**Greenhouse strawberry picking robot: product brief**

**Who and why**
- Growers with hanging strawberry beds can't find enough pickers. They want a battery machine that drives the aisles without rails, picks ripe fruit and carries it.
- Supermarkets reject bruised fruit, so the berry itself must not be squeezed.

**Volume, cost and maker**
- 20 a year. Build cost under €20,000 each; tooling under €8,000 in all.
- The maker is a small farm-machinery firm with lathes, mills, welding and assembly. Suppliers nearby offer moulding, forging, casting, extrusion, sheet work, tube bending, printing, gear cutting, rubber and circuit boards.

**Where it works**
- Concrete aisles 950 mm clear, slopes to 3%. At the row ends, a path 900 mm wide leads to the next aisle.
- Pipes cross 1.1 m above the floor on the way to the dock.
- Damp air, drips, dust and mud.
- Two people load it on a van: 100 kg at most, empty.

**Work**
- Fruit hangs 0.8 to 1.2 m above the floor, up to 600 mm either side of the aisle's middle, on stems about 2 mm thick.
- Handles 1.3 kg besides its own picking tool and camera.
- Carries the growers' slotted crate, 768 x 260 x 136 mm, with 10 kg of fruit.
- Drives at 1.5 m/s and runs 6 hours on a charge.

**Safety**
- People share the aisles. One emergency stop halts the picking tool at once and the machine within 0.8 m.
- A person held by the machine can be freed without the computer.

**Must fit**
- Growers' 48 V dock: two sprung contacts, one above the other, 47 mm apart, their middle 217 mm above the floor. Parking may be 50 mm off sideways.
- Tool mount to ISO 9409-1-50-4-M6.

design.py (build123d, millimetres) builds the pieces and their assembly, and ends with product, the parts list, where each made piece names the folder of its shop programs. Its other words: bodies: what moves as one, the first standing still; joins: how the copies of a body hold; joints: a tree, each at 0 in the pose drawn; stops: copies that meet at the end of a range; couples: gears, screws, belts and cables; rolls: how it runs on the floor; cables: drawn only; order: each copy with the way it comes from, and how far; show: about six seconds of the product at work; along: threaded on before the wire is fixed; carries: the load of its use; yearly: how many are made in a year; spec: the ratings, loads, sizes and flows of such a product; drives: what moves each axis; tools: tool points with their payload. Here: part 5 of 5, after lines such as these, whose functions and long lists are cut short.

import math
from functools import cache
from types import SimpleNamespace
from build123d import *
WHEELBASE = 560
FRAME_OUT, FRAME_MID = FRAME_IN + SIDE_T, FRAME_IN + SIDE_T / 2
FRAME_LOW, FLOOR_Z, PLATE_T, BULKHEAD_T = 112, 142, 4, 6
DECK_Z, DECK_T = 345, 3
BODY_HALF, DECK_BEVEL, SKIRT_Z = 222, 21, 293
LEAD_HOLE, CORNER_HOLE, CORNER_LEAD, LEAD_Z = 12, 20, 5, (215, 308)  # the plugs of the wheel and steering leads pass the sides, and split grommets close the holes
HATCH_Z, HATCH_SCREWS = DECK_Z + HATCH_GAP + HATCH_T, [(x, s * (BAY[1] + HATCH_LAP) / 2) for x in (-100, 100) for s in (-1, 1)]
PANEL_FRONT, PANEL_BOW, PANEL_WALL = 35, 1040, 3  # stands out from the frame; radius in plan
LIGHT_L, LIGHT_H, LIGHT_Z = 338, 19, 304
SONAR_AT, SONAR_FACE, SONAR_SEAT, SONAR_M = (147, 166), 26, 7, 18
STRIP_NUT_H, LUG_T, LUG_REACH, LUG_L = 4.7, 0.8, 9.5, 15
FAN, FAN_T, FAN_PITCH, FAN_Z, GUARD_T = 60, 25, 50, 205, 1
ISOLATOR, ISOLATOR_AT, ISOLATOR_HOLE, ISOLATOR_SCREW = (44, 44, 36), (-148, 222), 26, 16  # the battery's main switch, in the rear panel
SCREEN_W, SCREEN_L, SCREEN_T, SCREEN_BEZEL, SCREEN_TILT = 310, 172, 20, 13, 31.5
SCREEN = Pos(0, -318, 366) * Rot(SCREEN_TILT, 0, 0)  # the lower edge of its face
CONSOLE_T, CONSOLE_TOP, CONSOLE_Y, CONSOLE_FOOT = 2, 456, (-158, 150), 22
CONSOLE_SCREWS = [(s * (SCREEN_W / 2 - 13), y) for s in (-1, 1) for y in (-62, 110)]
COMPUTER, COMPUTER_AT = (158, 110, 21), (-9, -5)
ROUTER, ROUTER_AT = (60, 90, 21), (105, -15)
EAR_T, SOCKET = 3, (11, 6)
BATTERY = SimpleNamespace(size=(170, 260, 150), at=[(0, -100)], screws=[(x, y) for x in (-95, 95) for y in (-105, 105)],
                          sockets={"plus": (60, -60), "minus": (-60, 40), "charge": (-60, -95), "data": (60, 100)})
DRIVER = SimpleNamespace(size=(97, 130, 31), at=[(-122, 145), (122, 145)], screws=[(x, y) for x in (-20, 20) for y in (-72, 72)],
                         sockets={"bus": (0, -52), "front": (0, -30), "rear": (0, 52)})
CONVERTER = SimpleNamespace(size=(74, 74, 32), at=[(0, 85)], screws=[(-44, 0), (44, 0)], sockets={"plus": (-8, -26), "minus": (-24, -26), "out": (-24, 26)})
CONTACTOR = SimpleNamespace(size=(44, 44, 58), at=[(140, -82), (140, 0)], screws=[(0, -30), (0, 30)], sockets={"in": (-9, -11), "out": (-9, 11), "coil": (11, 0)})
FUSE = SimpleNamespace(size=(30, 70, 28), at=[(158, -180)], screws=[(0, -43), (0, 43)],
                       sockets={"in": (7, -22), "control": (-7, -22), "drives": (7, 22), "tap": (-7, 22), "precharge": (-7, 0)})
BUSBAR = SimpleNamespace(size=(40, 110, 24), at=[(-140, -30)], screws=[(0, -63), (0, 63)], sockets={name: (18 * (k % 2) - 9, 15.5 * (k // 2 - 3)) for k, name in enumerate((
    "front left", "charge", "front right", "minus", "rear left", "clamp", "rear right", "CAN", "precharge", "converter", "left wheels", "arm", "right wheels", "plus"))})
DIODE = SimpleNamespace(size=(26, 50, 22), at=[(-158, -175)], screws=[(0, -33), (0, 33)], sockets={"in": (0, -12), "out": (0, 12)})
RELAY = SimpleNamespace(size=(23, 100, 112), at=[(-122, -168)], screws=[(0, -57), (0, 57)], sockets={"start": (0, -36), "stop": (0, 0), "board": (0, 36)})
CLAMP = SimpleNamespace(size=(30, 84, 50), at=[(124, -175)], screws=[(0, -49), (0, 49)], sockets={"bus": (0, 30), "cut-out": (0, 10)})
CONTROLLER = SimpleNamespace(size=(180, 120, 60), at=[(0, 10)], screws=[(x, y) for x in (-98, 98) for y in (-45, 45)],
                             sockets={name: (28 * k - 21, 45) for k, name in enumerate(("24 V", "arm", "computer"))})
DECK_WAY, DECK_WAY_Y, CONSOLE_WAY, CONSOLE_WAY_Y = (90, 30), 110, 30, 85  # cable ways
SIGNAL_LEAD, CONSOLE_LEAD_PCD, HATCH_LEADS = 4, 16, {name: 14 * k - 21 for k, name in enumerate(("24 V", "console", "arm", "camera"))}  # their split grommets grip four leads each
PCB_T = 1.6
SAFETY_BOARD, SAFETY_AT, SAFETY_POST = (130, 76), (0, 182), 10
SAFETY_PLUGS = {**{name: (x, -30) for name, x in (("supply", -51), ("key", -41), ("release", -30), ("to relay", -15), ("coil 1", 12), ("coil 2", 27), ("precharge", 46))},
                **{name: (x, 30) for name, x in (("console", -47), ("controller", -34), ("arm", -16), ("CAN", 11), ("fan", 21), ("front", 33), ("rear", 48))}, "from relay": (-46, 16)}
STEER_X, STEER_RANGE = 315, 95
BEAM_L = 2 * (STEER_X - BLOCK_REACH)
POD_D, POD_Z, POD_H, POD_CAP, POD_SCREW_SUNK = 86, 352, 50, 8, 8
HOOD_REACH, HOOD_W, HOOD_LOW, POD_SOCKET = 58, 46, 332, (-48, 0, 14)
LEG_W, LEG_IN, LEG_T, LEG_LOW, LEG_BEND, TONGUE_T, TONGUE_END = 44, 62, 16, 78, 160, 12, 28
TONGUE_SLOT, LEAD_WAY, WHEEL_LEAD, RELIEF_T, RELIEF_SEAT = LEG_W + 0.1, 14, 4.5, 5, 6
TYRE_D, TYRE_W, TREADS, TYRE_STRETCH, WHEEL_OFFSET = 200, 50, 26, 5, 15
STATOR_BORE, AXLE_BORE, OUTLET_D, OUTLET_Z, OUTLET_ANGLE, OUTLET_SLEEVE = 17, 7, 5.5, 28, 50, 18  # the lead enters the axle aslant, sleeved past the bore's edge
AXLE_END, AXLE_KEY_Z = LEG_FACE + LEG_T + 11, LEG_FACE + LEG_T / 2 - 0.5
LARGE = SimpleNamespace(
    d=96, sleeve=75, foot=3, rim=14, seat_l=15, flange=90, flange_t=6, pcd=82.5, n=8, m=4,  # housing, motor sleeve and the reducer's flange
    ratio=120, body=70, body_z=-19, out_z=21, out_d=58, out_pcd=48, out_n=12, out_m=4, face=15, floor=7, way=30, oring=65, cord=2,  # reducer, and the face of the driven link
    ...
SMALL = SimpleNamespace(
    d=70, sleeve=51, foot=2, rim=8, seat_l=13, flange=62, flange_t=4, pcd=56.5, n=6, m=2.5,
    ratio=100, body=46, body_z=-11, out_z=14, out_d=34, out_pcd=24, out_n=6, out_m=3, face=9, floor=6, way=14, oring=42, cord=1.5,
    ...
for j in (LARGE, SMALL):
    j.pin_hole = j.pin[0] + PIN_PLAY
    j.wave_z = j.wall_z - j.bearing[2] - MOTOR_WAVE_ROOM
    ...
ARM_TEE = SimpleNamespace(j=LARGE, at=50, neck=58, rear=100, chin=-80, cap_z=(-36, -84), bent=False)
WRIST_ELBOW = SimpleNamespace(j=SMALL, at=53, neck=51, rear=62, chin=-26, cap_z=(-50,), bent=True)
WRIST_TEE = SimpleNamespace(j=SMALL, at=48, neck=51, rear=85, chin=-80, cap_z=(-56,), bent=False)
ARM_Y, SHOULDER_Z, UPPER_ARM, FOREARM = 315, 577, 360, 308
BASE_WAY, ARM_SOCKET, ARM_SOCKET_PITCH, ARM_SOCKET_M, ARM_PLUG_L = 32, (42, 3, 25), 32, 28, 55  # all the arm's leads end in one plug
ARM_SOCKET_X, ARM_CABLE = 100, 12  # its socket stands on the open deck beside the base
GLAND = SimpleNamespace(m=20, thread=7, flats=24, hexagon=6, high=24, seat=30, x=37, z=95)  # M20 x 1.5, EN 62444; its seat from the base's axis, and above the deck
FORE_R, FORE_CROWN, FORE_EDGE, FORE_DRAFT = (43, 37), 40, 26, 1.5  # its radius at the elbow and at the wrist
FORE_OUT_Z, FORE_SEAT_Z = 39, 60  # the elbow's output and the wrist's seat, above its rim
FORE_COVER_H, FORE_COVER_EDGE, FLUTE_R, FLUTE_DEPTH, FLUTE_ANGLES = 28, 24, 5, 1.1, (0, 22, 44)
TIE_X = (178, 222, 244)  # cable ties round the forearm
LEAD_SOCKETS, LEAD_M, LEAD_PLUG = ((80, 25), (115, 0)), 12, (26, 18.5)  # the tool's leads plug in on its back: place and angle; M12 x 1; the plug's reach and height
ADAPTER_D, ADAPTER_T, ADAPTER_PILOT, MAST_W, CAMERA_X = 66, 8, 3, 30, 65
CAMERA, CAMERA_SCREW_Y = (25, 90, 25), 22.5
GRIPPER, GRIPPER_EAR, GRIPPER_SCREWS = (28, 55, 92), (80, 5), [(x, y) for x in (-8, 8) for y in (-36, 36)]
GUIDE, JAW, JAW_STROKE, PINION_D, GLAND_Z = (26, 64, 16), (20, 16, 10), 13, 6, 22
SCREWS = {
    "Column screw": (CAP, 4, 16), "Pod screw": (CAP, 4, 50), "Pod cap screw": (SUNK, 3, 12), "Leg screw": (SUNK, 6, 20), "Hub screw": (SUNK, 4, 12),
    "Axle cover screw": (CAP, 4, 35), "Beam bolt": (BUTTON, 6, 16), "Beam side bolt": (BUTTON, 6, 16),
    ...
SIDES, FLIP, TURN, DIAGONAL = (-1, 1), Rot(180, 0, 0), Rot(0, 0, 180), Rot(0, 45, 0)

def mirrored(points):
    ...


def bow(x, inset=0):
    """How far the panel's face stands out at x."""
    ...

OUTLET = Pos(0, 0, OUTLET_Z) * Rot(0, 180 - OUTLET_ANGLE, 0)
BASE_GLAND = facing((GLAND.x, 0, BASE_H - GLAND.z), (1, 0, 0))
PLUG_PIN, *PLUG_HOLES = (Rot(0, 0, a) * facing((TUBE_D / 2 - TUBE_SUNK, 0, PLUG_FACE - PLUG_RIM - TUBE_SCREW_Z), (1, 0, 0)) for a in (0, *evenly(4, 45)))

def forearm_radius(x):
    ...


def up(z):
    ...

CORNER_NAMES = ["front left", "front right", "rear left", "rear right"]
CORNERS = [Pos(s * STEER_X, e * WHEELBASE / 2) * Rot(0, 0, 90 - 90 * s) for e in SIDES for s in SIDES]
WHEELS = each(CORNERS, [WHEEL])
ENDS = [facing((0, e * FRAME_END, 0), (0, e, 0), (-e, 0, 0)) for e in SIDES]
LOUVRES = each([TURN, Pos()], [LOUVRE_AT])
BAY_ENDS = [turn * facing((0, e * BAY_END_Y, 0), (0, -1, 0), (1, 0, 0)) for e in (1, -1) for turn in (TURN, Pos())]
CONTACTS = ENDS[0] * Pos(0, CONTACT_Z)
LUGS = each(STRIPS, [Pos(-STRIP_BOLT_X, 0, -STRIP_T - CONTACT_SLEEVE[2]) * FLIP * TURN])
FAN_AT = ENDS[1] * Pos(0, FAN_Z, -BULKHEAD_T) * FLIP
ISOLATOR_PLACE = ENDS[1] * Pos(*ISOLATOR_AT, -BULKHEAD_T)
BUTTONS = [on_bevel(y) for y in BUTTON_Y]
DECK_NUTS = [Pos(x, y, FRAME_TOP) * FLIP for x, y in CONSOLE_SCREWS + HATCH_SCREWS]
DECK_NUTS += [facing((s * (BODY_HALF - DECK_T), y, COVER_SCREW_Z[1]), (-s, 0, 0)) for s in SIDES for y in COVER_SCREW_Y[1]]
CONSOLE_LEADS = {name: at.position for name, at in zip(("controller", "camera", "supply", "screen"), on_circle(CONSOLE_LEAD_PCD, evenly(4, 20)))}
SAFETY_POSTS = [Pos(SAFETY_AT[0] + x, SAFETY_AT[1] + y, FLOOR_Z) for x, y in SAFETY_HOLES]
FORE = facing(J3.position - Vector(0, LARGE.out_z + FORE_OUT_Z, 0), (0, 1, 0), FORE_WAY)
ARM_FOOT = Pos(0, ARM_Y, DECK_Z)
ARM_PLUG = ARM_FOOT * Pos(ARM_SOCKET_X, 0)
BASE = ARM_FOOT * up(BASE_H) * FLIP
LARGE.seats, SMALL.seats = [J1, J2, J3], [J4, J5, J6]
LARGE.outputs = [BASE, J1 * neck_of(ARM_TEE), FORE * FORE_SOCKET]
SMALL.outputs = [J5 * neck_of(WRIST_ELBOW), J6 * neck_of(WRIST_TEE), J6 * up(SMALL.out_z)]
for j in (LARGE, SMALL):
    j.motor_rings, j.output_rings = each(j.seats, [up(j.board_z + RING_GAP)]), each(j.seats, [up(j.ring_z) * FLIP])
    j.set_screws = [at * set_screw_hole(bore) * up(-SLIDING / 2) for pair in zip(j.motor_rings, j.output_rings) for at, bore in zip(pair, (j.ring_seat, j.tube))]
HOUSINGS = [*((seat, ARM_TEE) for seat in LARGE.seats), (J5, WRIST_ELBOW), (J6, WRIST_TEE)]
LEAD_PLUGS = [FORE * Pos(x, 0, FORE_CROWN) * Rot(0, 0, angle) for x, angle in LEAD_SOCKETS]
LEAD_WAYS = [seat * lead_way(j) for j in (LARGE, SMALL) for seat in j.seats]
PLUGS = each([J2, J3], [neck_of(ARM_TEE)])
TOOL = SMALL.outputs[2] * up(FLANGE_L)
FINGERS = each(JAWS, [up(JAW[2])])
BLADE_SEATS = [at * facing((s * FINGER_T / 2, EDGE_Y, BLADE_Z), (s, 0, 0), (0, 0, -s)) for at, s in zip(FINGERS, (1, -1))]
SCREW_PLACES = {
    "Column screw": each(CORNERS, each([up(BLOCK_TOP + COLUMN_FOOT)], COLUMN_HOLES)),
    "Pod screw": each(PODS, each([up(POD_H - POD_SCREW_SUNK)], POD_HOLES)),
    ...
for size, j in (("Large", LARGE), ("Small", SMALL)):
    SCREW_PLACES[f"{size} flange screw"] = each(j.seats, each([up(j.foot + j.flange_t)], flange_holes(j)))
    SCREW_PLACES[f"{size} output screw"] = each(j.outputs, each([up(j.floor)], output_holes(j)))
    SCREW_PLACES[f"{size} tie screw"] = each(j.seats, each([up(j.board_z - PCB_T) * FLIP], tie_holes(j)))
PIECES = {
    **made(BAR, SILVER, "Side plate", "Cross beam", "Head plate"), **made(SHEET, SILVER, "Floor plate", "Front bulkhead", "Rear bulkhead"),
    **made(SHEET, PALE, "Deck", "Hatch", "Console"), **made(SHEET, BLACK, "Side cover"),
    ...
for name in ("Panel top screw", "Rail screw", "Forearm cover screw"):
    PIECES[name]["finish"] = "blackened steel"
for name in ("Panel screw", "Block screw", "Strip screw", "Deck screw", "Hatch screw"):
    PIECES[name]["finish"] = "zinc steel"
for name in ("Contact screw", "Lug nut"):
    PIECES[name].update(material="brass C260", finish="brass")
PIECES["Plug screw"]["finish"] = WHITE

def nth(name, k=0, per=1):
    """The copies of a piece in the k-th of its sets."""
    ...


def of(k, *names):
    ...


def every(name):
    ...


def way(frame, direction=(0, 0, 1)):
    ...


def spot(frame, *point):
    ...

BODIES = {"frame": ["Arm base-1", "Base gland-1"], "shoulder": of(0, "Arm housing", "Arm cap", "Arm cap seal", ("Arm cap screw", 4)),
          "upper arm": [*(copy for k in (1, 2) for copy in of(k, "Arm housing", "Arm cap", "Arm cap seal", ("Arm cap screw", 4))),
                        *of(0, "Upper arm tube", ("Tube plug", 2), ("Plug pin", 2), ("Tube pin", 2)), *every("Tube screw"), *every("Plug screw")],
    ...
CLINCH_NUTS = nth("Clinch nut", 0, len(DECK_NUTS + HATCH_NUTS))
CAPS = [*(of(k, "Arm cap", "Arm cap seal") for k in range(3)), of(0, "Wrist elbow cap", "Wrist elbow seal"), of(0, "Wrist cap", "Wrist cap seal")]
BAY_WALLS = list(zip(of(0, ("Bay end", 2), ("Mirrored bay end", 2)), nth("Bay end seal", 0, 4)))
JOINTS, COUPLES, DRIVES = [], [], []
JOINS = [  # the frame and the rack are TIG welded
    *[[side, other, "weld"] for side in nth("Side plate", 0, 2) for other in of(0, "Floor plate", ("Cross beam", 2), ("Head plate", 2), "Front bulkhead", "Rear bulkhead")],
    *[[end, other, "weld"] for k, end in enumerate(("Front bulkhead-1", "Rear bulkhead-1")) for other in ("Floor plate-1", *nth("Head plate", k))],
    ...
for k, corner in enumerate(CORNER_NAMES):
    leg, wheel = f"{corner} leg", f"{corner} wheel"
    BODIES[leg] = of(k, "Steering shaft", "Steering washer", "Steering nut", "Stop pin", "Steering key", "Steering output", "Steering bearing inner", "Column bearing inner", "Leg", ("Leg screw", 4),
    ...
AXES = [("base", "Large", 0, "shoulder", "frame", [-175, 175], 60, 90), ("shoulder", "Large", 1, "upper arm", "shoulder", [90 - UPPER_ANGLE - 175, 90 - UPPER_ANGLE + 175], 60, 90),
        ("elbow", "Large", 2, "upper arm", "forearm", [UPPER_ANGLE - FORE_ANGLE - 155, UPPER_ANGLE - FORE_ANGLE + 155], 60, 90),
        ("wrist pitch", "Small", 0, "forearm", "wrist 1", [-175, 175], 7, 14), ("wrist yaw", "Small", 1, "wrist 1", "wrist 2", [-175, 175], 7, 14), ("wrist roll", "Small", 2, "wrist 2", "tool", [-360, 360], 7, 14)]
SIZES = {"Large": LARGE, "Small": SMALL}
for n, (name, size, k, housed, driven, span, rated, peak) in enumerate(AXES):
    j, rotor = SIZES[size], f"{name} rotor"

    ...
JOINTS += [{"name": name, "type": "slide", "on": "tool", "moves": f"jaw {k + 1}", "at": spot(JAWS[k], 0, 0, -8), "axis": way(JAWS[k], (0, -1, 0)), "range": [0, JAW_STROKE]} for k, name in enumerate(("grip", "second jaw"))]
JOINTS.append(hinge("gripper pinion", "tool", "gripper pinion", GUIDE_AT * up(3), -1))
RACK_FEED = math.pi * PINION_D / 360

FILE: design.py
COUPLES += [{"follows": "gripper pinion", "drive": "grip", "ratio": 1 / RACK_FEED, "between": ["Gripper pinion-1", "Gripper jaw-1"], "unit": True},
            {"follows": "second jaw", "drive": "gripper pinion", "ratio": RACK_FEED, "between": ["Gripper jaw-2", "Gripper pinion-1"], "unit": True}]
DRIVES.append({"joint": "grip", "by": ["Gripper body-1", "Gripper pinion-1"], "rated": 100, "peak": 100, "speed": 50})  # 50 N at each of the two jaws


# ---------------------------------------------------------------- order of assembly
def put(copies, frame=Pos(), direction=(0, 0, 1), travel=60):
    return {"put": [copies] if isinstance(copies, str) else copies, "from": way(frame, direction), "travel": travel}


def first(copies):
    return {"put": [copies] if isinstance(copies, str) else copies}


def drive_in(name, k=0, per=None):
    """One step for each direction that a set of screws comes from."""
    places, steps = SCREW_PLACES[name], {}
    per = per or len(places)
    for copy, at in zip(nth(name, k, per), places[k * per:]):
        steps.setdefault(tuple(way(at)), put([], at, travel=SCREWS[name][2] + 2))["put"].append(copy)
    return list(steps.values())


def aside(name, steps, frame=Pos(), direction=(0, 0, 1), travel=100):
    return [{"group": name, "steps": steps}, put(f"@{name}", frame, direction, travel)]


BELOW, ALONG_X, AGAINST_X, ALONG_Y, AGAINST_Y = (0, 0, -1), (1, 0, 0), (-1, 0, 0), (0, 1, 0), (0, -1, 0)


def corner_steps(k):
    at, wheel, corner = CORNERS[k], WHEELS[k], CORNER_NAMES[k]
    hub_motor = [
        first(of(k, "Axle")), put(of(k, "Axle lead sleeve"), wheel * OUTLET, travel=OUTLET_SLEEVE + 4), put(of(k, "Stator key"), wheel, ALONG_X, 20), put(of(k, "Hub stator"), wheel, BELOW),
        put(of(k, "Hub wave washer"), wheel), *aside(f"{corner} hub cover", [first(of(k, "Hub cover")), put(of(k, "Cover bearing outer", "Cover bearing inner"), wheel, BELOW, 30)], wheel),
        *aside(f"{corner} hub shell", [first(of(k, "Hub shell")), put(of(k, "Hub bearing outer", "Hub bearing inner"), wheel), put(of(k, "Hub magnet ring"), wheel), put(of(k, "Tyre"), wheel)], wheel, BELOW),
        *drive_in("Hub screw", k, 6), put(of(k, "Axle key"), wheel, ALONG_X, 20)]
    spindle = [first(of(k, "Steering shaft")), put(of(k, "Stop pin"), at, travel=20), put(of(k, "Leg"), at, BELOW, 30), *drive_in("Leg screw", k, 4)]
    return aside(f"{corner} corner", [
        first(of(k, "Corner block")), put(of(k, "Steering seal"), at),
        put(of(k, "Steering bearing outer", "Steering bearing inner"), at), *aside(f"{corner} spindle", spindle, at, BELOW, 120), put(of(k, "Column"), at, travel=90), *drive_in("Column screw", k, 6),
        put(of(k, "Wave washer"), at), put(of(k, "Column bearing outer", "Column bearing inner"), at), put(of(k, "Steering washer"), at), put(of(k, "Steering nut"), at),
        {"put": of(k, "Steering key"), "path": [way(at, (6, 0, 0)), [0, 0, 30]]}, put(of(k, "Steering actuator", "Steering output"), at), *drive_in("Pod screw", k, 4),
        put(of(k, "Pod cap"), at, travel=90), *drive_in("Pod cap screw", k, 2),
        *aside(f"{corner} hub motor", hub_motor, at, ALONG_X, 140), put(of(k, "Axle nut"), wheel, travel=20),
        *aside(f"{corner} axle cover", [first(of(k, "Axle cover")), put(of(k, "Lead relief"), wheel, BELOW, 35)], wheel, travel=20), *drive_in("Axle cover screw", k, 2)],
        at, ALONG_X, 160) + drive_in("Beam bolt", k, 2) + drive_in("Beam side bolt", k, 2)


def joint_steps(n):
    """Builds a joint on the bench and bolts it into its housing."""
    name, size, k = AXES[n][:3]
    j = SIZES[size]
    at, set_screws = j.seats[k], nth(f"{size} set screw", k, 2)

    def parts(*names):
        return of(k, *(f"{size} {p}" for p in names))

    return [put(parts("seat pin"), at, travel=10)] + aside(f"{name} drive", [
        first(parts("reducer", "reducer output", "reducer input")), put(parts("seal"), at, travel=15),
        *aside(f"{name} rotor", [first(parts("rotor shaft")), put(parts("rotor"), at, BELOW), put(parts("bearing outer", "bearing inner"), at, BELOW)], at, BELOW, 20),
        *aside(f"{name} motor", [first(parts("sleeve")), put(nth("Motor lead sleeve", n), LEAD_WAYS[n], travel=10),
                                 put(parts("wave washer"), at, travel=80), put(parts("stator"), at, travel=80)], at, BELOW, 110),
        put(parts("brake", "brake disc"), at, BELOW, 30), put(parts("motor ring"), at, BELOW, 15),
        *aside(f"{name} tube", [first(parts("cable tube")), put(parts("tube collar"), at, travel=10)], at, travel=130),
        put(nth(f"{size} spacer", k, 3), at, BELOW, 15), *aside(f"{name} board", [first(parts("board")), put(parts("tube bush"), at, BELOW, 6), put(nth("Winding relay", n), at, travel=10)], at, BELOW, 20), *drive_in(f"{size} tie screw", k, 3),
        put(set_screws[0], at, AGAINST_X, 6), put(parts("output ring"), at, BELOW, 15), put(set_screws[1], at, AGAINST_X, 6), put(parts("output pin"), at, travel=10)], at, travel=120) + drive_in(f"{size} flange screw", k, j.n)


def link_steps(link, n):
    """Bolts a link to the output of joint n."""
    _, size, k = AXES[n][:3]
    return [put(link, SIZES[size].outputs[k], travel=30), *drive_in(f"{size} output screw", k, SIZES[size].out_n)]


FRAME_STEPS = [
    first("Floor plate-1"), put("Side plate-1", direction=AGAINST_X), put("Side plate-2", direction=ALONG_X), put(nth("Cross beam", 0, 2), direction=ALONG_X, travel=BEAM_L),
    put(["Front bulkhead-1", "Rear bulkhead-1"], travel=220), put(nth("Head plate", 0, 2)),
    put(nth("Grommet", 0, 4), direction=AGAINST_X, travel=20), put(nth("Grommet", 1, 4), direction=ALONG_X, travel=20),
    *[put(nth("Bulkhead grommet", k, 3), ENDS[k], travel=20) for k in range(2)],
    *[{"put": copies, "path": [[0, -150, 0], [0, 0, 200]]} for copies in (["Fan-1"], ["Fan guard-1"], every("Fan screw"))],
    {"put": ["Main switch-1"], "path": [[0, -160, 0], [0, 0, 200]]}, *drive_in("Main switch screw"),
    put(of(0, ("Wheel driver", 2), "Converter", ("Contactor", 2), "Main fuse", "Bus block", "Charge diode", "Safety relay", "Braking clamp"), travel=220), *drive_in("Floor screw"),
    put(nth("Safety board spacer", 0, len(SAFETY_POSTS)), travel=220), put("Safety board-1", travel=220), *drive_in("Safety board screw")]
DECK_STEPS = [
    first("Deck-1"), put("Stop collar-1", BUTTONS[0], travel=20), put(of(0, "Stop button", "Start button", "Key switch", "Release button"), BUTTONS[0], travel=50),
    put(nth("Button nut", 0, len(BUTTONS)), BUTTONS[0], BELOW, 25),
    *[put(nut, at, travel=6) for nut, at in zip(CLINCH_NUTS, DECK_NUTS)]]
BAY_STEPS = [
    put(nth("Base pin", 0, 2), travel=20), put("Arm socket-1", travel=30), *drive_in("Arm socket screw"), put("Battery-1", travel=220), *drive_in("Battery screw"),
    put("Hatch seal-1"), put(nth("Hatch spacer", 0, len(CONSOLE_SCREWS + HATCH_SCREWS)), travel=10),
    *aside("hatch", [first("Hatch-1"), put(CLINCH_NUTS[len(DECK_NUTS):], direction=BELOW, travel=6), put("Hatch grommet-1", travel=10), put("Arm controller-1"), *drive_in("Controller screw")]),
    *drive_in("Hatch screw"),
    *aside("console", [first("Console-1"), put("Console grommet-1", travel=10), put(["Computer-1", "Router-1"]), *drive_in("Computer screw"),
                       put(["Screen-1", "Screen glass-1"], SCREEN), *drive_in("Screen screw")]),
    *drive_in("Console screw"), put(nth("Blanking plug", 0, len(CONSOLE_SCREWS)), travel=10)]
END_STEPS = [
    *aside("contacts", [first("Contact block-1"), put(nth("Contact strip", 0, 2), CONTACTS, travel=20), *drive_in("Strip screw"), *drive_in("Contact screw"),
                        *[put(nth(name, 0, 2), CONTACTS, BELOW) for name in ("Strip washer", "Strip nut", "Contact sleeve", "Strip lug", "Lug washer", "Lug nut")]], CONTACTS, travel=30),
    *drive_in("Block screw"),
    *[step for k, panel in enumerate(("Front panel", "Rear panel")) for step in aside(panel.lower(), [
        first(f"{panel}-1"), put(nth("Light lens", k), ENDS[k], BELOW, 40), put(nth("LED strip", k), ENDS[k], BELOW, 40),
        put(nth("Sonar", k, 2), ENDS[k], travel=40), put(nth("Sonar nut", k, 2), ENDS[k], BELOW, 30)], ENDS[k])],
    *drive_in("Panel screw"), *drive_in("Panel top screw"),
    *[step for k, at in enumerate(LOUVRES) for step in aside(f"side cover {k + 1}", [
        first(nth("Side cover", k)), put(nth("Louvre nut", k, 2), at, BELOW, 6),
        *aside(f"louvre {k + 1}", [first(nth("Louvre", k)), put(nth("Filter mat", k), at, BELOW, 10)], at, travel=20), *drive_in("Louvre screw", k, 2)], at, travel=60)],
    *drive_in("Side cover screw")]
BAY_END_STEPS = [*[step for (wall, seal), at in zip(BAY_WALLS, BAY_ENDS) for step in aside(wall.lower(), [first(wall), put(seal, at, travel=10)], at, ALONG_X, 50)], *drive_in("Bay end screw")]
ARM_STEPS = [
    first("Upper arm tube-1"), *[step for k in range(2) for step in (
        put(nth("Tube plug", k), PLUGS[k], travel=30), put(nth("Tube pin", k), PLUGS[k] * PLUG_PIN, travel=10), *drive_in("Plug screw", k, 4), put(nth("Plug pin", k), PLUGS[k], travel=10))],
    *[step for k in range(2) for step in (put(nth("Arm housing", k + 1), PLUGS[k], travel=30), *drive_in("Tube screw", k, LARGE.out_n))],
    *joint_steps(1), *joint_steps(2), *link_steps("Arm housing-1", 1), *joint_steps(0), *link_steps("Arm base-1", 0), put("Base gland-1", BASE * BASE_GLAND, travel=15),
    *link_steps("Forearm-1", 2), *joint_steps(3), *link_steps("Wrist elbow-1", 3), *joint_steps(4), *link_steps("Wrist housing-1", 4), *joint_steps(5), *link_steps("Tool flange-1", 5),
    *[step for (cap, seal), (seat, _) in zip(CAPS, HOUSINGS) for step in aside(cap.lower(), [first(cap), put(seal, seat, travel=10)], seat, (0.6, 0, -0.8), 80)],
    *drive_in("Arm cap screw"), *drive_in("Wrist cap screw"), put(nth("Lead socket", 0, 2), FORE, travel=15), put(nth("Lead plug", 0, 2), FORE, travel=10),
    *aside("forearm cover", [first("Forearm cover-1"), put("Forearm seal-1", FORE, travel=10)], FORE, BELOW), *drive_in("Forearm cover screw"),
    put("Tool pin-1", TOOL, travel=20), *aside("camera", [first("Tool adapter-1"), put("Camera-1", TOOL), *drive_in("Camera screw")], TOOL), *drive_in("Adapter screw"),
    put(of(0, "Gripper body", "Gripper guide", "Gripper pinion", ("Gripper jaw", 2)), TOOL), *drive_in("Gripper screw"),
    *[step for k in range(2) for step in aside(f"finger {k + 1}", [first(nth("Finger", k)), put(nth("Finger pad", k), FINGERS[k], AGAINST_Y, 10)], TOOL, travel=20)], *drive_in("Finger screw"),
    *[step for k in range(2) for step in (*[put(copy, BLADE_SEATS[k], travel=10) for copy in ["Blade shim-1"] * k + nth("Blade", k)], *drive_in("Blade screw", k, 2))]]
RACK_STEPS = [step for k, shelf in enumerate(("Left shelf", "Right shelf")) for step in aside(shelf.lower(), [
    first(f"{shelf}-1"), put(nth("Crate stop", k, 2), travel=10), put(nth("Rack bracket", 2 * k), direction=AGAINST_Y), put(nth("Rack tie", k), direction=ALONG_Y), put(nth("Rack bracket", 2 * k + 1), direction=ALONG_Y),
    put(nth("Rack foot", k, 2), direction=BELOW), *drive_in("Foot screw", k, 4)])]
ORDER = [
    *FRAME_STEPS, *[step for k in range(4) for step in corner_steps(k)], *BAY_END_STEPS, *aside("deck", DECK_STEPS), *drive_in("Deck screw"),
    *BAY_STEPS, *END_STEPS,
    put(nth("Deck rail", 0, 2)), *drive_in("Rail screw", 0, 8), put(nth("Slot nut", 0, 8)[0::4] + nth("Slot nut", 0, 8)[1::4], direction=AGAINST_Y, travel=120),
    put(nth("Slot nut", 0, 8)[2::4] + nth("Slot nut", 0, 8)[3::4], direction=ALONG_Y, travel=120), put(nth("Rail end", 0, 4)), *drive_in("Rail screw", 2, 4),
    *RACK_STEPS, *drive_in("Rack bolt"), put("Keyboard-1"), put("Crate-1", travel=200), *aside("arm", ARM_STEPS, travel=200),
    *[{"put": [bolt], "path": [[0, 0, 27], [math.copysign(15, at.position.X), 0, 0], [0, 140, 0]]} for bolt, at in zip(every("Base bolt")[::-1], SCREW_PLACES["Base bolt"][::-1])],
    put("Arm plug-1", travel=15), put("Mouse-1")]


# ---------------------------------------------------------------- cables
def cable(d, finish, *corners, radius=None):
    """Straight runs with round bends. A corner is (body, point), or just a point of the frame."""
    bodies, points = zip(*[(c[0], Vector(c[1])) if isinstance(c[0], str) else ("frame", Vector(c)) for c in corners])
    legs = [b - a for a, b in zip(points, points[1:])]
    ways = [leg.normalized() for leg in legs]
    cuts = [0, *((radius or 3.2 * d) * math.tan(math.radians(a.get_angle(b)) / 2) for a, b in zip(ways, ways[1:])), 0]
    fits = [min(1, (leg.length - 0.5) / (a + b + 1e-9)) for leg, a, b in zip(legs, cuts, cuts[1:])]
    through = [(bodies[0], points[0], ways[0])]
    for k in range(1, len(legs)):
        cut = cuts[k] * min(fits[k - 1:k + 1])
        through += [(bodies[k], points[k] - ways[k - 1] * cut, ways[k - 1]), (bodies[k], points[k] + ways[k] * cut, ways[k])]
    through.append((bodies[-1], points[-1], ways[-1]))
    return {"d": d, "finish": finish, "through": [[body, [round(v, 2) for v in p], [round(v, 4) for v in u]] for body, p, u in through]}


def on(body, frame, *points):
    return [(body, spot(frame, *p)) for p in points]

def plugged(unit, name, z, k=0, floor=FLOOR_Z):
    """From the socket of a bought box straight up to z."""
    x, y = (a + b for a, b in zip(unit.at[k], unit.sockets[name]))
    return [(x, y, floor + unit.size[2] + SOCKET[1]), (x, y, z)]


def safety(name, z):
    x, y = (a + b for a, b in zip(SAFETY_AT, SAFETY_PLUGS[name]))
    return [(x, y, FLOOR_Z + SAFETY_POST + PCB_T), (x, y, z)]


def link(d, finish, start, end, *between):
    return cable(d, finish, *start, *between, *end[::-1])


def behind_button(k, depth=76):
    return on("frame", BUTTONS[k], (0, 0, -23 if k == 0 else -24), (0, 0, -depth))


def to_relay(k, name, d):
    back = behind_button(k, 50)
    return link(d, DARK, back, plugged(RELAY, name, back[1][1][2]))


def main_switch(side):
    """From one of its terminals, under the rear beam."""
    return on("frame", ISOLATOR_PLACE, (10 * side, 10, -ISOLATOR[2]), (10 * side, 10, -140))


def under_arm(x, y, z):
    """From the arm's socket down, and forward over the rear beam."""
    return on("frame", ARM_PLUG, (x, y, -ARM_SOCKET[2]), (x, y, z - DECK_Z))


def from_gland(x, y):
    """A core of the arm's cable, from the end of its jacket to where it turns up into the first joint."""
    return on("frame", ARM_FOOT, (GLAND.x - GLAND.thread, y / 2, GLAND.z + x), (x, y, GLAND.z + x))


def through_hatch(name, z):
    return [(HATCH_LEADS[name], DECK_WAY_Y, HATCH_Z + 18), (HATCH_LEADS[name], DECK_WAY_Y, z)]


def controller(name, z):
    """From its socket down through the hatch."""
    start, top = plugged(CONTROLLER, name, HATCH_Z + 86, floor=HATCH_Z)
    return [start, top, (top[0], DECK_WAY_Y, top[2]), through_hatch(name, z)[1]]


def computer(name, z):
    """From its back down through the console."""
    x, y, _ = CONSOLE_LEADS[name]
    return [(x, COMPUTER_AT[1] + COMPUTER[1] / 2, CONSOLE_TOP + 16), (x, CONSOLE_WAY_Y + y, CONSOLE_TOP + 16), (x, CONSOLE_WAY_Y + y, z)]


def joint(n):
    _, size, k, housed = AXES[n][:4]
    return SIZES[size], SIZES[size].seats[k], housed


def from_board(n, plug, along=0):
    """From a plug of joint n's board; the board faces the cap."""
    j, seat, body = joint(n)
    angle, r = j.plugs[plug]
    return on(body, seat * Rot(0, 0, -angle), (r, along, j.board_z - PCB_T), (r, along, j.turn_z))


def into_tube(n, side, plug="tube"):
    j, seat, body = joint(n)
    return from_board(n, plug, 3 * side) + on(body, seat, (-1.5, 0.6 * j.core * side, j.turn_z))


def into_neck(n, h, side):
    j, seat, body = joint(n)
    x, y, _ = Vector(-j.lane, 0).rotate(Axis.Z, -16 - 2 * side)
    return from_board(n, "neck", 3 * side) + on(body, seat, (x, y, j.turn_z), (x, y, -h.at + side), (4 - h.neck, 0.6 * j.core * side, -h.at - 1.5))


def arm_bus(side):
    """One of its cores, from the gland to the last board."""
    return [link(LARGE.core, colour, start, end) for colour in [RED if side > 0 else DARK] for start, end in (
        (from_gland(side, -1.5), into_tube(0, side)), (into_neck(0, ARM_TEE, side), into_tube(1, side)), (into_neck(1, ARM_TEE, side), into_neck(2, ARM_TEE, side)))] + [
        link(SMALL.core, colour, start, end) for colour in [RED if side > 0 else DARK] for start, end in (
            (into_tube(2, side, "wrist") + on("forearm", FORE, (-1.5, side, FORE_SEAT_Z + SMALL.turn_z)), from_board(3, "neck", 3 * side)),
            (into_tube(3, side), into_neck(4, WRIST_ELBOW, side)), (into_tube(4, side), into_neck(5, WRIST_TEE, side)))]


def motor_and_brake(n):
    """Both lie along the sleeve, in line with the notch in its seat."""
    j, seat, body = joint(n)
    return [link(j.core, RED, on(body, seat, (1.5 - j.stator / 2, 0, j.lead_z), (-j.lane, 0, j.lead_z), (-j.lane, 0, j.turn_z)), from_board(n, "motor")),
            link(SMALL.core, DARK, on(body, seat, (-j.brake / 2, 2, j.brake_z + 3), (-j.lane, 2, j.brake_z + 3), (-j.lane, 2, j.turn_z)), from_board(n, "brake"))]


def down_the_arm(k):
    """A tool's lead inside the arm: from its socket on the forearm through the three large joints to the gland."""
    x, y, aside, lane, rear = LEAD_SOCKETS[k][0], 2.2 * SIDES[k], 4.2, -LARGE.lane, LARGE.turn_z + 1
    corners = on("forearm", FORE, (x, 0, FORE_CROWN - LEAD_M), (x, 0, 8 - 5 * k), (aside, y, 8 - 5 * k))
    for n, step in ((2, 1), (1, -1), (0, -1)):
        _, seat, body = joint(n)
        turns = on(body, seat, (aside, y, rear), (lane, 2 * y, rear), (lane, 2 * y, -ARM_TEE.at))
        corners += turns[::step]
    return cable(SIGNAL_LEAD, DARK, *corners, *from_gland(y, aside)[::-1])


def along_forearm(k):
    """A tool's lead outside the arm: from its loop, under the ties, to its plug."""
    y, back, (reach, high) = -2.2 * SIDES[k], FORE_CROWN + 2.1, LEAD_PLUG
    return on("forearm", FORE, (FOREARM + 44, 14, 42 + y), (FOREARM + 18, 41, 50 + y), (FOREARM - 26, 41, 50 + y), (FOREARM - 58, y, back), (TIE_X[0] - 8, y, back)) + on(
        "forearm", LEAD_PLUGS[k], (reach + 24 - 14 * k, 0, high), (reach, 0, high))


def corner_leads(k):
    corner, at, s, e = CORNER_NAMES[k], CORNERS[k], SIDES[k % 2], SIDES[k // 2]
    leg, wheel_z, pod_z = f"{corner} leg", *LEAD_Z
    side, y = FRAME_OUT - STEER_X, e * WHEELBASE / 2
    hub = on(leg, WHEELS[k], (38, 0, 13), spot(OUTLET, 0, 0, 24), spot(OUTLET, 0, 0, -1.4), (0, 0, AXLE_END + 14), (LEG_BEND - TYRE_D / 2 + 20, 0, AXLE_END + 14))
    loop = on("frame", at, (side + 34, -90 * s * e, wheel_z - 34), (side + 52, -90 * s * e, wheel_z + 6), (side + 52, -22 * s * e, wheel_z), (side + 26, 0, wheel_z))  # slack for full lock
    pod = on("frame", at, spot(up(POD_Z), *POD_SOCKET), (POD_SOCKET[0] - 2, 0, HOOD_LOW - 14), (side + 48, 0, SKIRT_Z - 4), (side + 28, 0, SKIRT_Z - 4), (side + 12, 0, pod_z))
    across = [(s * 150, e * 235, pod_z + 22), (-130, e * 200, pod_z + 22)] if s > 0 else []
    return [link(WHEEL_LEAD, DARK, hub + loop, plugged(DRIVER, corner.split()[0], wheel_z, k % 2), (s * 158, y, wheel_z), *([(s * 171, -235, wheel_z), (s * 171, 60, wheel_z)] if e < 0 else [])),
            link(5, RED, pod, plugged(BUSBAR, corner, 260), (s * 150, y, pod_z), *across, (-140, e * 150, pod_z))]


def end_leads(k):
    """The light bar and the two sonars of each end."""
    at, e, plug = ENDS[k], SIDES[k], ("front", "rear")[k]
    leads = [link(3, DARK, on("frame", at, (0, LIGHT_Z, bow(0, PANEL_WALL + 5)), (0, LIGHT_Z, -20)), safety(plug, 260), (104, e * 235, LIGHT_Z), *([(104, 60, LIGHT_Z)] if e < 0 else []))]
    for x, z in mirrored([SONAR_AT]):
        lane = math.copysign(97, -e * x)
        leads.append(link(3, DARK, on("frame", at, (x, z, SONAR_FACE - 20), (x, z, -50)), safety(plug, 196), (lane, e * 250, 196), *([(lane, 50, 196)] if e < 0 else [])))
    return leads


def tie_round_forearm(x):
    half, low, high = forearm_radius(x) + 0.7, -FORE_COVER_H - 0.7, FORE_CROWN + 4.8
    return cable(1.2, "white plastic", *on("forearm", FORE, (x, 0.5, high), (x, half, high), (x, half, low), (x, -half, low), (x, -half, high), (x, -0.5, high)), radius=FORE_COVER_EDGE)


RED, DARK, UNDER_DECK = "#9c2a22 plastic", "black rubber", 295
# Battery, 48 V 40 A (54.8 V full): main switch, main fuse, two contactors in series, fused bus block; from there 48 V and CAN to both wheel drivers (2 x 15 A each, which feed the hub motors
#   and read their Hall sensors) and to the four steering actuators (3 A each), and 48 V to the arm (25 A). The braking clamp holds the bus under 57 V when the battery can't take the current.
#   The safety board closes the first contactor, charges the bus through its resistor and then closes the second. The charging strips reach the battery through the diode and its fuse.
#   Both leads to that resistor have a 2 A fuse where they leave the heavy copper. The clamp has a 10 A fuse, and its thermal cut-out lies in the first contactor's coil lead.
#   The fuses lie behind the side covers, and are reached through the truss.
# Control supply, 24 V 10 A: 5 A fuse, key switch, converter, safety board; from there to the computer (which feeds screen, router and camera), the arm's controller, the safety relay,
#   the light bars, the sonars and the fan.
# Stop: both contacts of the stop button and the start button go to the safety relay, which starts only if the mirror contacts show both contactors open. Its instant contacts cut
#   TOOL (24 V 0.5 A, the gripper) and RUN (48 V 1 A, the brakes, winding relays and gate drivers of all six joints), so the blades stop and the arm's brakes fall. The wheels then brake and turn into an X,
#   as they do whenever the robot stands, and after 1 s its delayed contacts drop both contactors. The computer stays on.
# Brake release: 5 A fuse (ahead of the key switch), release button, 1 A fuse on the safety board, FREE (48 V 0.6 A). While the button is held, FREE opens all six brakes without controller,
#   gate drivers or contactors, so the arm can be moved by hand after a stop or with the key off; whoever presses it bears the arm's weight.
#   Half a second after RUN drops, the winding relay on each board closes and shorts its motor, so that the arm sinks slowly.
#   Its 24 V coil takes RUN's 48 V through a resistor of 2.9 kilohms, as much as its own.
#   FREE passes a normally closed contact on the safety board, which RUN holds open, and a capacitor for a second longer, so the release can't open the brakes before the windings are shorted.
# Arm: its one cable leaves the base through a gland and plugs in on the deck. 48 V, RUN, FREE and CAN go from board to board through the joints' tubes, on four contacts a pole (28 A) as far as the elbow.
#   Its board feeds the wrist through a 5 A fuse, on three contacts a pole (6 A). Each board drives its motor and brake and reads both encoder rings; the last one's spare socket takes the bus terminator.
#   The gripper (TOOL and CAN) and the camera (USB) have leads of their own, which plug in on the forearm.
# Leads inside the joints are loose cores, of which two of the bus and one of each motor and brake are drawn; the small plugs are left out. The last three cables are ties
CABLES = [
    link(6, RED, plugged(BATTERY, "plus", 322), main_switch(1), (138, 110, 322)), link(6, RED, main_switch(-1), plugged(FUSE, "in", 280), (158, 110, 280)),
    link(6, RED, plugged(FUSE, "drives", 240), plugged(CONTACTOR, "in", 240)), link(6, RED, plugged(CONTACTOR, "out", 232), plugged(CONTACTOR, "in", 232, 1)),
    link(6, RED, plugged(CONTACTOR, "out", 245, 1), plugged(BUSBAR, "plus", 245), (95, 65, 245), (-95, 65, 245)), link(6, DARK, plugged(BATTERY, "minus", 322), plugged(BUSBAR, "minus", 322)),
    link(5, RED, on("frame", LUGS[1], (LUG_REACH, 0, LUG_L), (LUG_REACH, 0, LUG_L + 14)), plugged(DIODE, "in", 205), (-150, -265, 205)),
    link(5, DARK, on("frame", LUGS[0], (LUG_REACH, 0, LUG_L), (LUG_REACH, 0, LUG_L + 35)), plugged(BUSBAR, "charge", 198), (-142, -255, 198), (-142, -110, 198)),
    link(5, RED, plugged(DIODE, "out", 318), plugged(BATTERY, "charge", 318)),
    link(6, DARK, plugged(BUSBAR, "left wheels", 215), plugged(DRIVER, "bus", 215)), link(6, DARK, plugged(BUSBAR, "right wheels", 228), plugged(DRIVER, "bus", 228, 1), (-100, 80, 228)),
    link(5, DARK, plugged(BUSBAR, "clamp", 268), plugged(CLAMP, "bus", 268), (-98, 48, 268), (114, 48, 268)),
    link(7, DARK, plugged(BUSBAR, "arm", UNDER_DECK), under_arm(-8, 0, UNDER_DECK), (-98, 70, UNDER_DECK)),
    link(3, RED, plugged(FUSE, "control", 306), behind_button(2), (80, -215, 306), (-105, -215, 306)), link(3, RED, behind_button(2), plugged(CONVERTER, "plus", 215), (-98, -150, 274), (-98, 45, 215)),
    link(3, RED, behind_button(2), safety("key", 225), (-92, -150, 280), (-92, 45, 225)),
    link(3, DARK, plugged(BUSBAR, "converter", 204), plugged(CONVERTER, "minus", 204), (-102, 45, 204)), link(5, RED, plugged(CONVERTER, "out", 200), safety("supply", 200)),
    to_relay(0, "stop", 4), to_relay(1, "start", 3),
    *[link(5, DARK, plugged(RELAY, "board", z), safety(plug, 240), (-108, 60, z)) for plug, z in (("to relay", 280), ("from relay", 288))],
    link(3, RED, behind_button(2), behind_button(3), (-170, -170, 281), (-170, 100, 281)), link(3, RED, behind_button(3), safety("release", 225)),
    link(3, DARK, plugged(CLAMP, "cut-out", 222), plugged(CONTACTOR, "coil", 222)),
    *[link(3, DARK, plugged(CONTACTOR, "coil", 222 + 34 * (1 - k), k), safety(f"coil {k + 1}", 222 + 34 * (1 - k)), (148, 60, 222 + 34 * (1 - k))) for k in range(2)],
    link(6, RED, plugged(CONTACTOR, "out", 250), plugged(FUSE, "tap", 250)),
    link(3, RED, plugged(FUSE, "precharge", 250), safety("precharge", 250), (108, -160, 250), (108, 60, 250)), link(3, RED, plugged(BUSBAR, "precharge", 236), safety("precharge", 236), (-105, 60, 236)),
    link(3, DARK, plugged(BUSBAR, "CAN", 210), safety("CAN", 210), (-105, 60, 210)), link(3, DARK, plugged(BATTERY, "data", 312), safety("CAN", 230), (60, 60, 312)),
    link(3, DARK, on("frame", FAN_AT, (FAN / 2, 0, FAN_T / 2), (FAN, 0, FAN_T / 2)), safety("fan", FAN_Z)),
    link(SIGNAL_LEAD, DARK, safety("controller", 280), controller("24 V", 280)),
    link(SIGNAL_LEAD, DARK, safety("console", 270), computer("supply", 410) + through_hatch("console", 270)),
    link(SIGNAL_LEAD, DARK, computer("controller", 440), plugged(CONTROLLER, "computer", 440, floor=HATCH_Z)),
    link(SIGNAL_LEAD, DARK, computer("screen", 440), on("frame", SCREEN, (0, 120, -SCREEN_T), (0, 120, -SCREEN_T - 30)), (-60, -120, 440)),
    cable(SIGNAL_LEAD, DARK, *[(x, y, CONSOLE_TOP + 10) for x, y in ((50, COMPUTER_AT[1] + COMPUTER[1] / 2), (50, 75), (ROUTER_AT[0], 75), (ROUTER_AT[0], ROUTER_AT[1] + ROUTER[1] / 2))]),
    *[lead for k in range(2) for lead in end_leads(k)], *[lead for k in range(4) for lead in corner_leads(k)],
    link(SIGNAL_LEAD, RED, safety("arm", UNDER_DECK), under_arm(0, -8, UNDER_DECK)), link(SIGNAL_LEAD, DARK, controller("arm", UNDER_DECK), under_arm(4, 0, UNDER_DECK)),
    link(SIGNAL_LEAD, DARK, computer("camera", 410) + through_hatch("camera", UNDER_DECK), under_arm(10, 0, UNDER_DECK)),

    link(ARM_CABLE, DARK, on("frame", ARM_PLUG, (0, 0, ARM_PLUG_L), (0, 0, GLAND.z)), on("frame", ARM_FOOT, (GLAND.x - GLAND.thread, 0, GLAND.z))),
    *[lead for side in SIDES for lead in arm_bus(side)], *[lead for n in range(6) for lead in motor_and_brake(n)], *[down_the_arm(k) for k in range(2)],
    cable(SIGNAL_LEAD, DARK, *on("tool", TOOL, (0, -GRIPPER[1] / 2 - 6, ADAPTER_T + GLAND_Z), (-4, -GRIPPER[1] / 2 - 22, ADAPTER_T + GLAND_Z + 4), (-18, -47, 55), (-47, -45, 80), (-80, -47, 93), (-115, -55, 83)),
          *on("forearm", FORE, (FOREARM + 137, -26, 60), (FOREARM + 87, -27, 51)), *along_forearm(0)),
    cable(SIGNAL_LEAD, DARK, *on("tool", TOOL, (CAMERA_X, -CAMERA[1] / 2, ADAPTER_T + 10), (CAMERA_X - 2, -CAMERA[1] / 2 - 16, ADAPTER_T + 10), (-30, -42, 6), (-45, -41, 42), (-58, -40, 79), (-88, -43, 87), (-114, -51, 73)),
          *on("forearm", FORE, (FOREARM + 133, -19, 64), (FOREARM + 90, -21, 55)), *along_forearm(1)),
    *[tie_round_forearm(x) for x in TIE_X]]

# It drives up to a truss, parks with its wheels in an X, so that it can neither roll nor spin, reaches out, grips and cuts the stem, and lays the berry in the crate
PARKED = {f"{corner} steering": s * round(math.degrees(math.atan2(STEER_X, WHEELBASE / 2))) for corner, s in zip(CORNER_NAMES, (-1, 1, 1, -1))}
REACH = {"shoulder": 45, "elbow": -22, "wrist pitch": 23, "wrist yaw": 20}
OVER_CRATE = {"base": 90, "shoulder": 25, "elbow": 3, "wrist pitch": -12, "wrist yaw": 0, "wrist roll": 0}
SHOW = [{"move": {"roll": 300}, "seconds": 1}, {"move": {**PARKED, **REACH}, "seconds": 1.2}, {"move": {"grip": JAW_STROKE}, "seconds": 0.4},
        {"move": {"wrist roll": 45, "shoulder": 35}, "seconds": 0.5}, {"move": OVER_CRATE, "seconds": 1.3}, {"move": {"grip": 0}, "seconds": 0.4},
        {"move": dict.fromkeys([*PARKED, *OVER_CRATE], 0), "seconds": 1.2}]

product = {
    "name": "Greenhouse strawberry picking robot",
    "yearly": 20,
    "pieces": PIECES,
    "bodies": BODIES,
    "joins": JOINS,
    "joints": JOINTS,
    "couples": COUPLES,
    "stops": [{"joint": "grip", "at": 0, "between": ["Gripper jaw-1", "Gripper guide-1"]}, {"joint": "grip", "at": JAW_STROKE, "between": ["Gripper jaw-1", "Gripper jaw-2"]}],
    "drives": DRIVES,
    "tools": [{"on": "Tool flange-1", "at": spot(TOOL), "payload_kg": 1.3}],  # 2 kg at the flange, less gripper and camera
    "rolls": {"along": [0, -1, 0], "wheels": [[f"{corner} wheel", f"Tyre-{k + 1}"] for k, corner in enumerate(CORNER_NAMES)]},
    "carries": [{"on": ["Left shelf-1", "Right shelf-1"], "newtons": 100}],
    "cables": CABLES,
    "order": ORDER,
    "show": SHOW,
    "spec": {"grams": 80000, "volts": 48, "run_hours": 6},
}
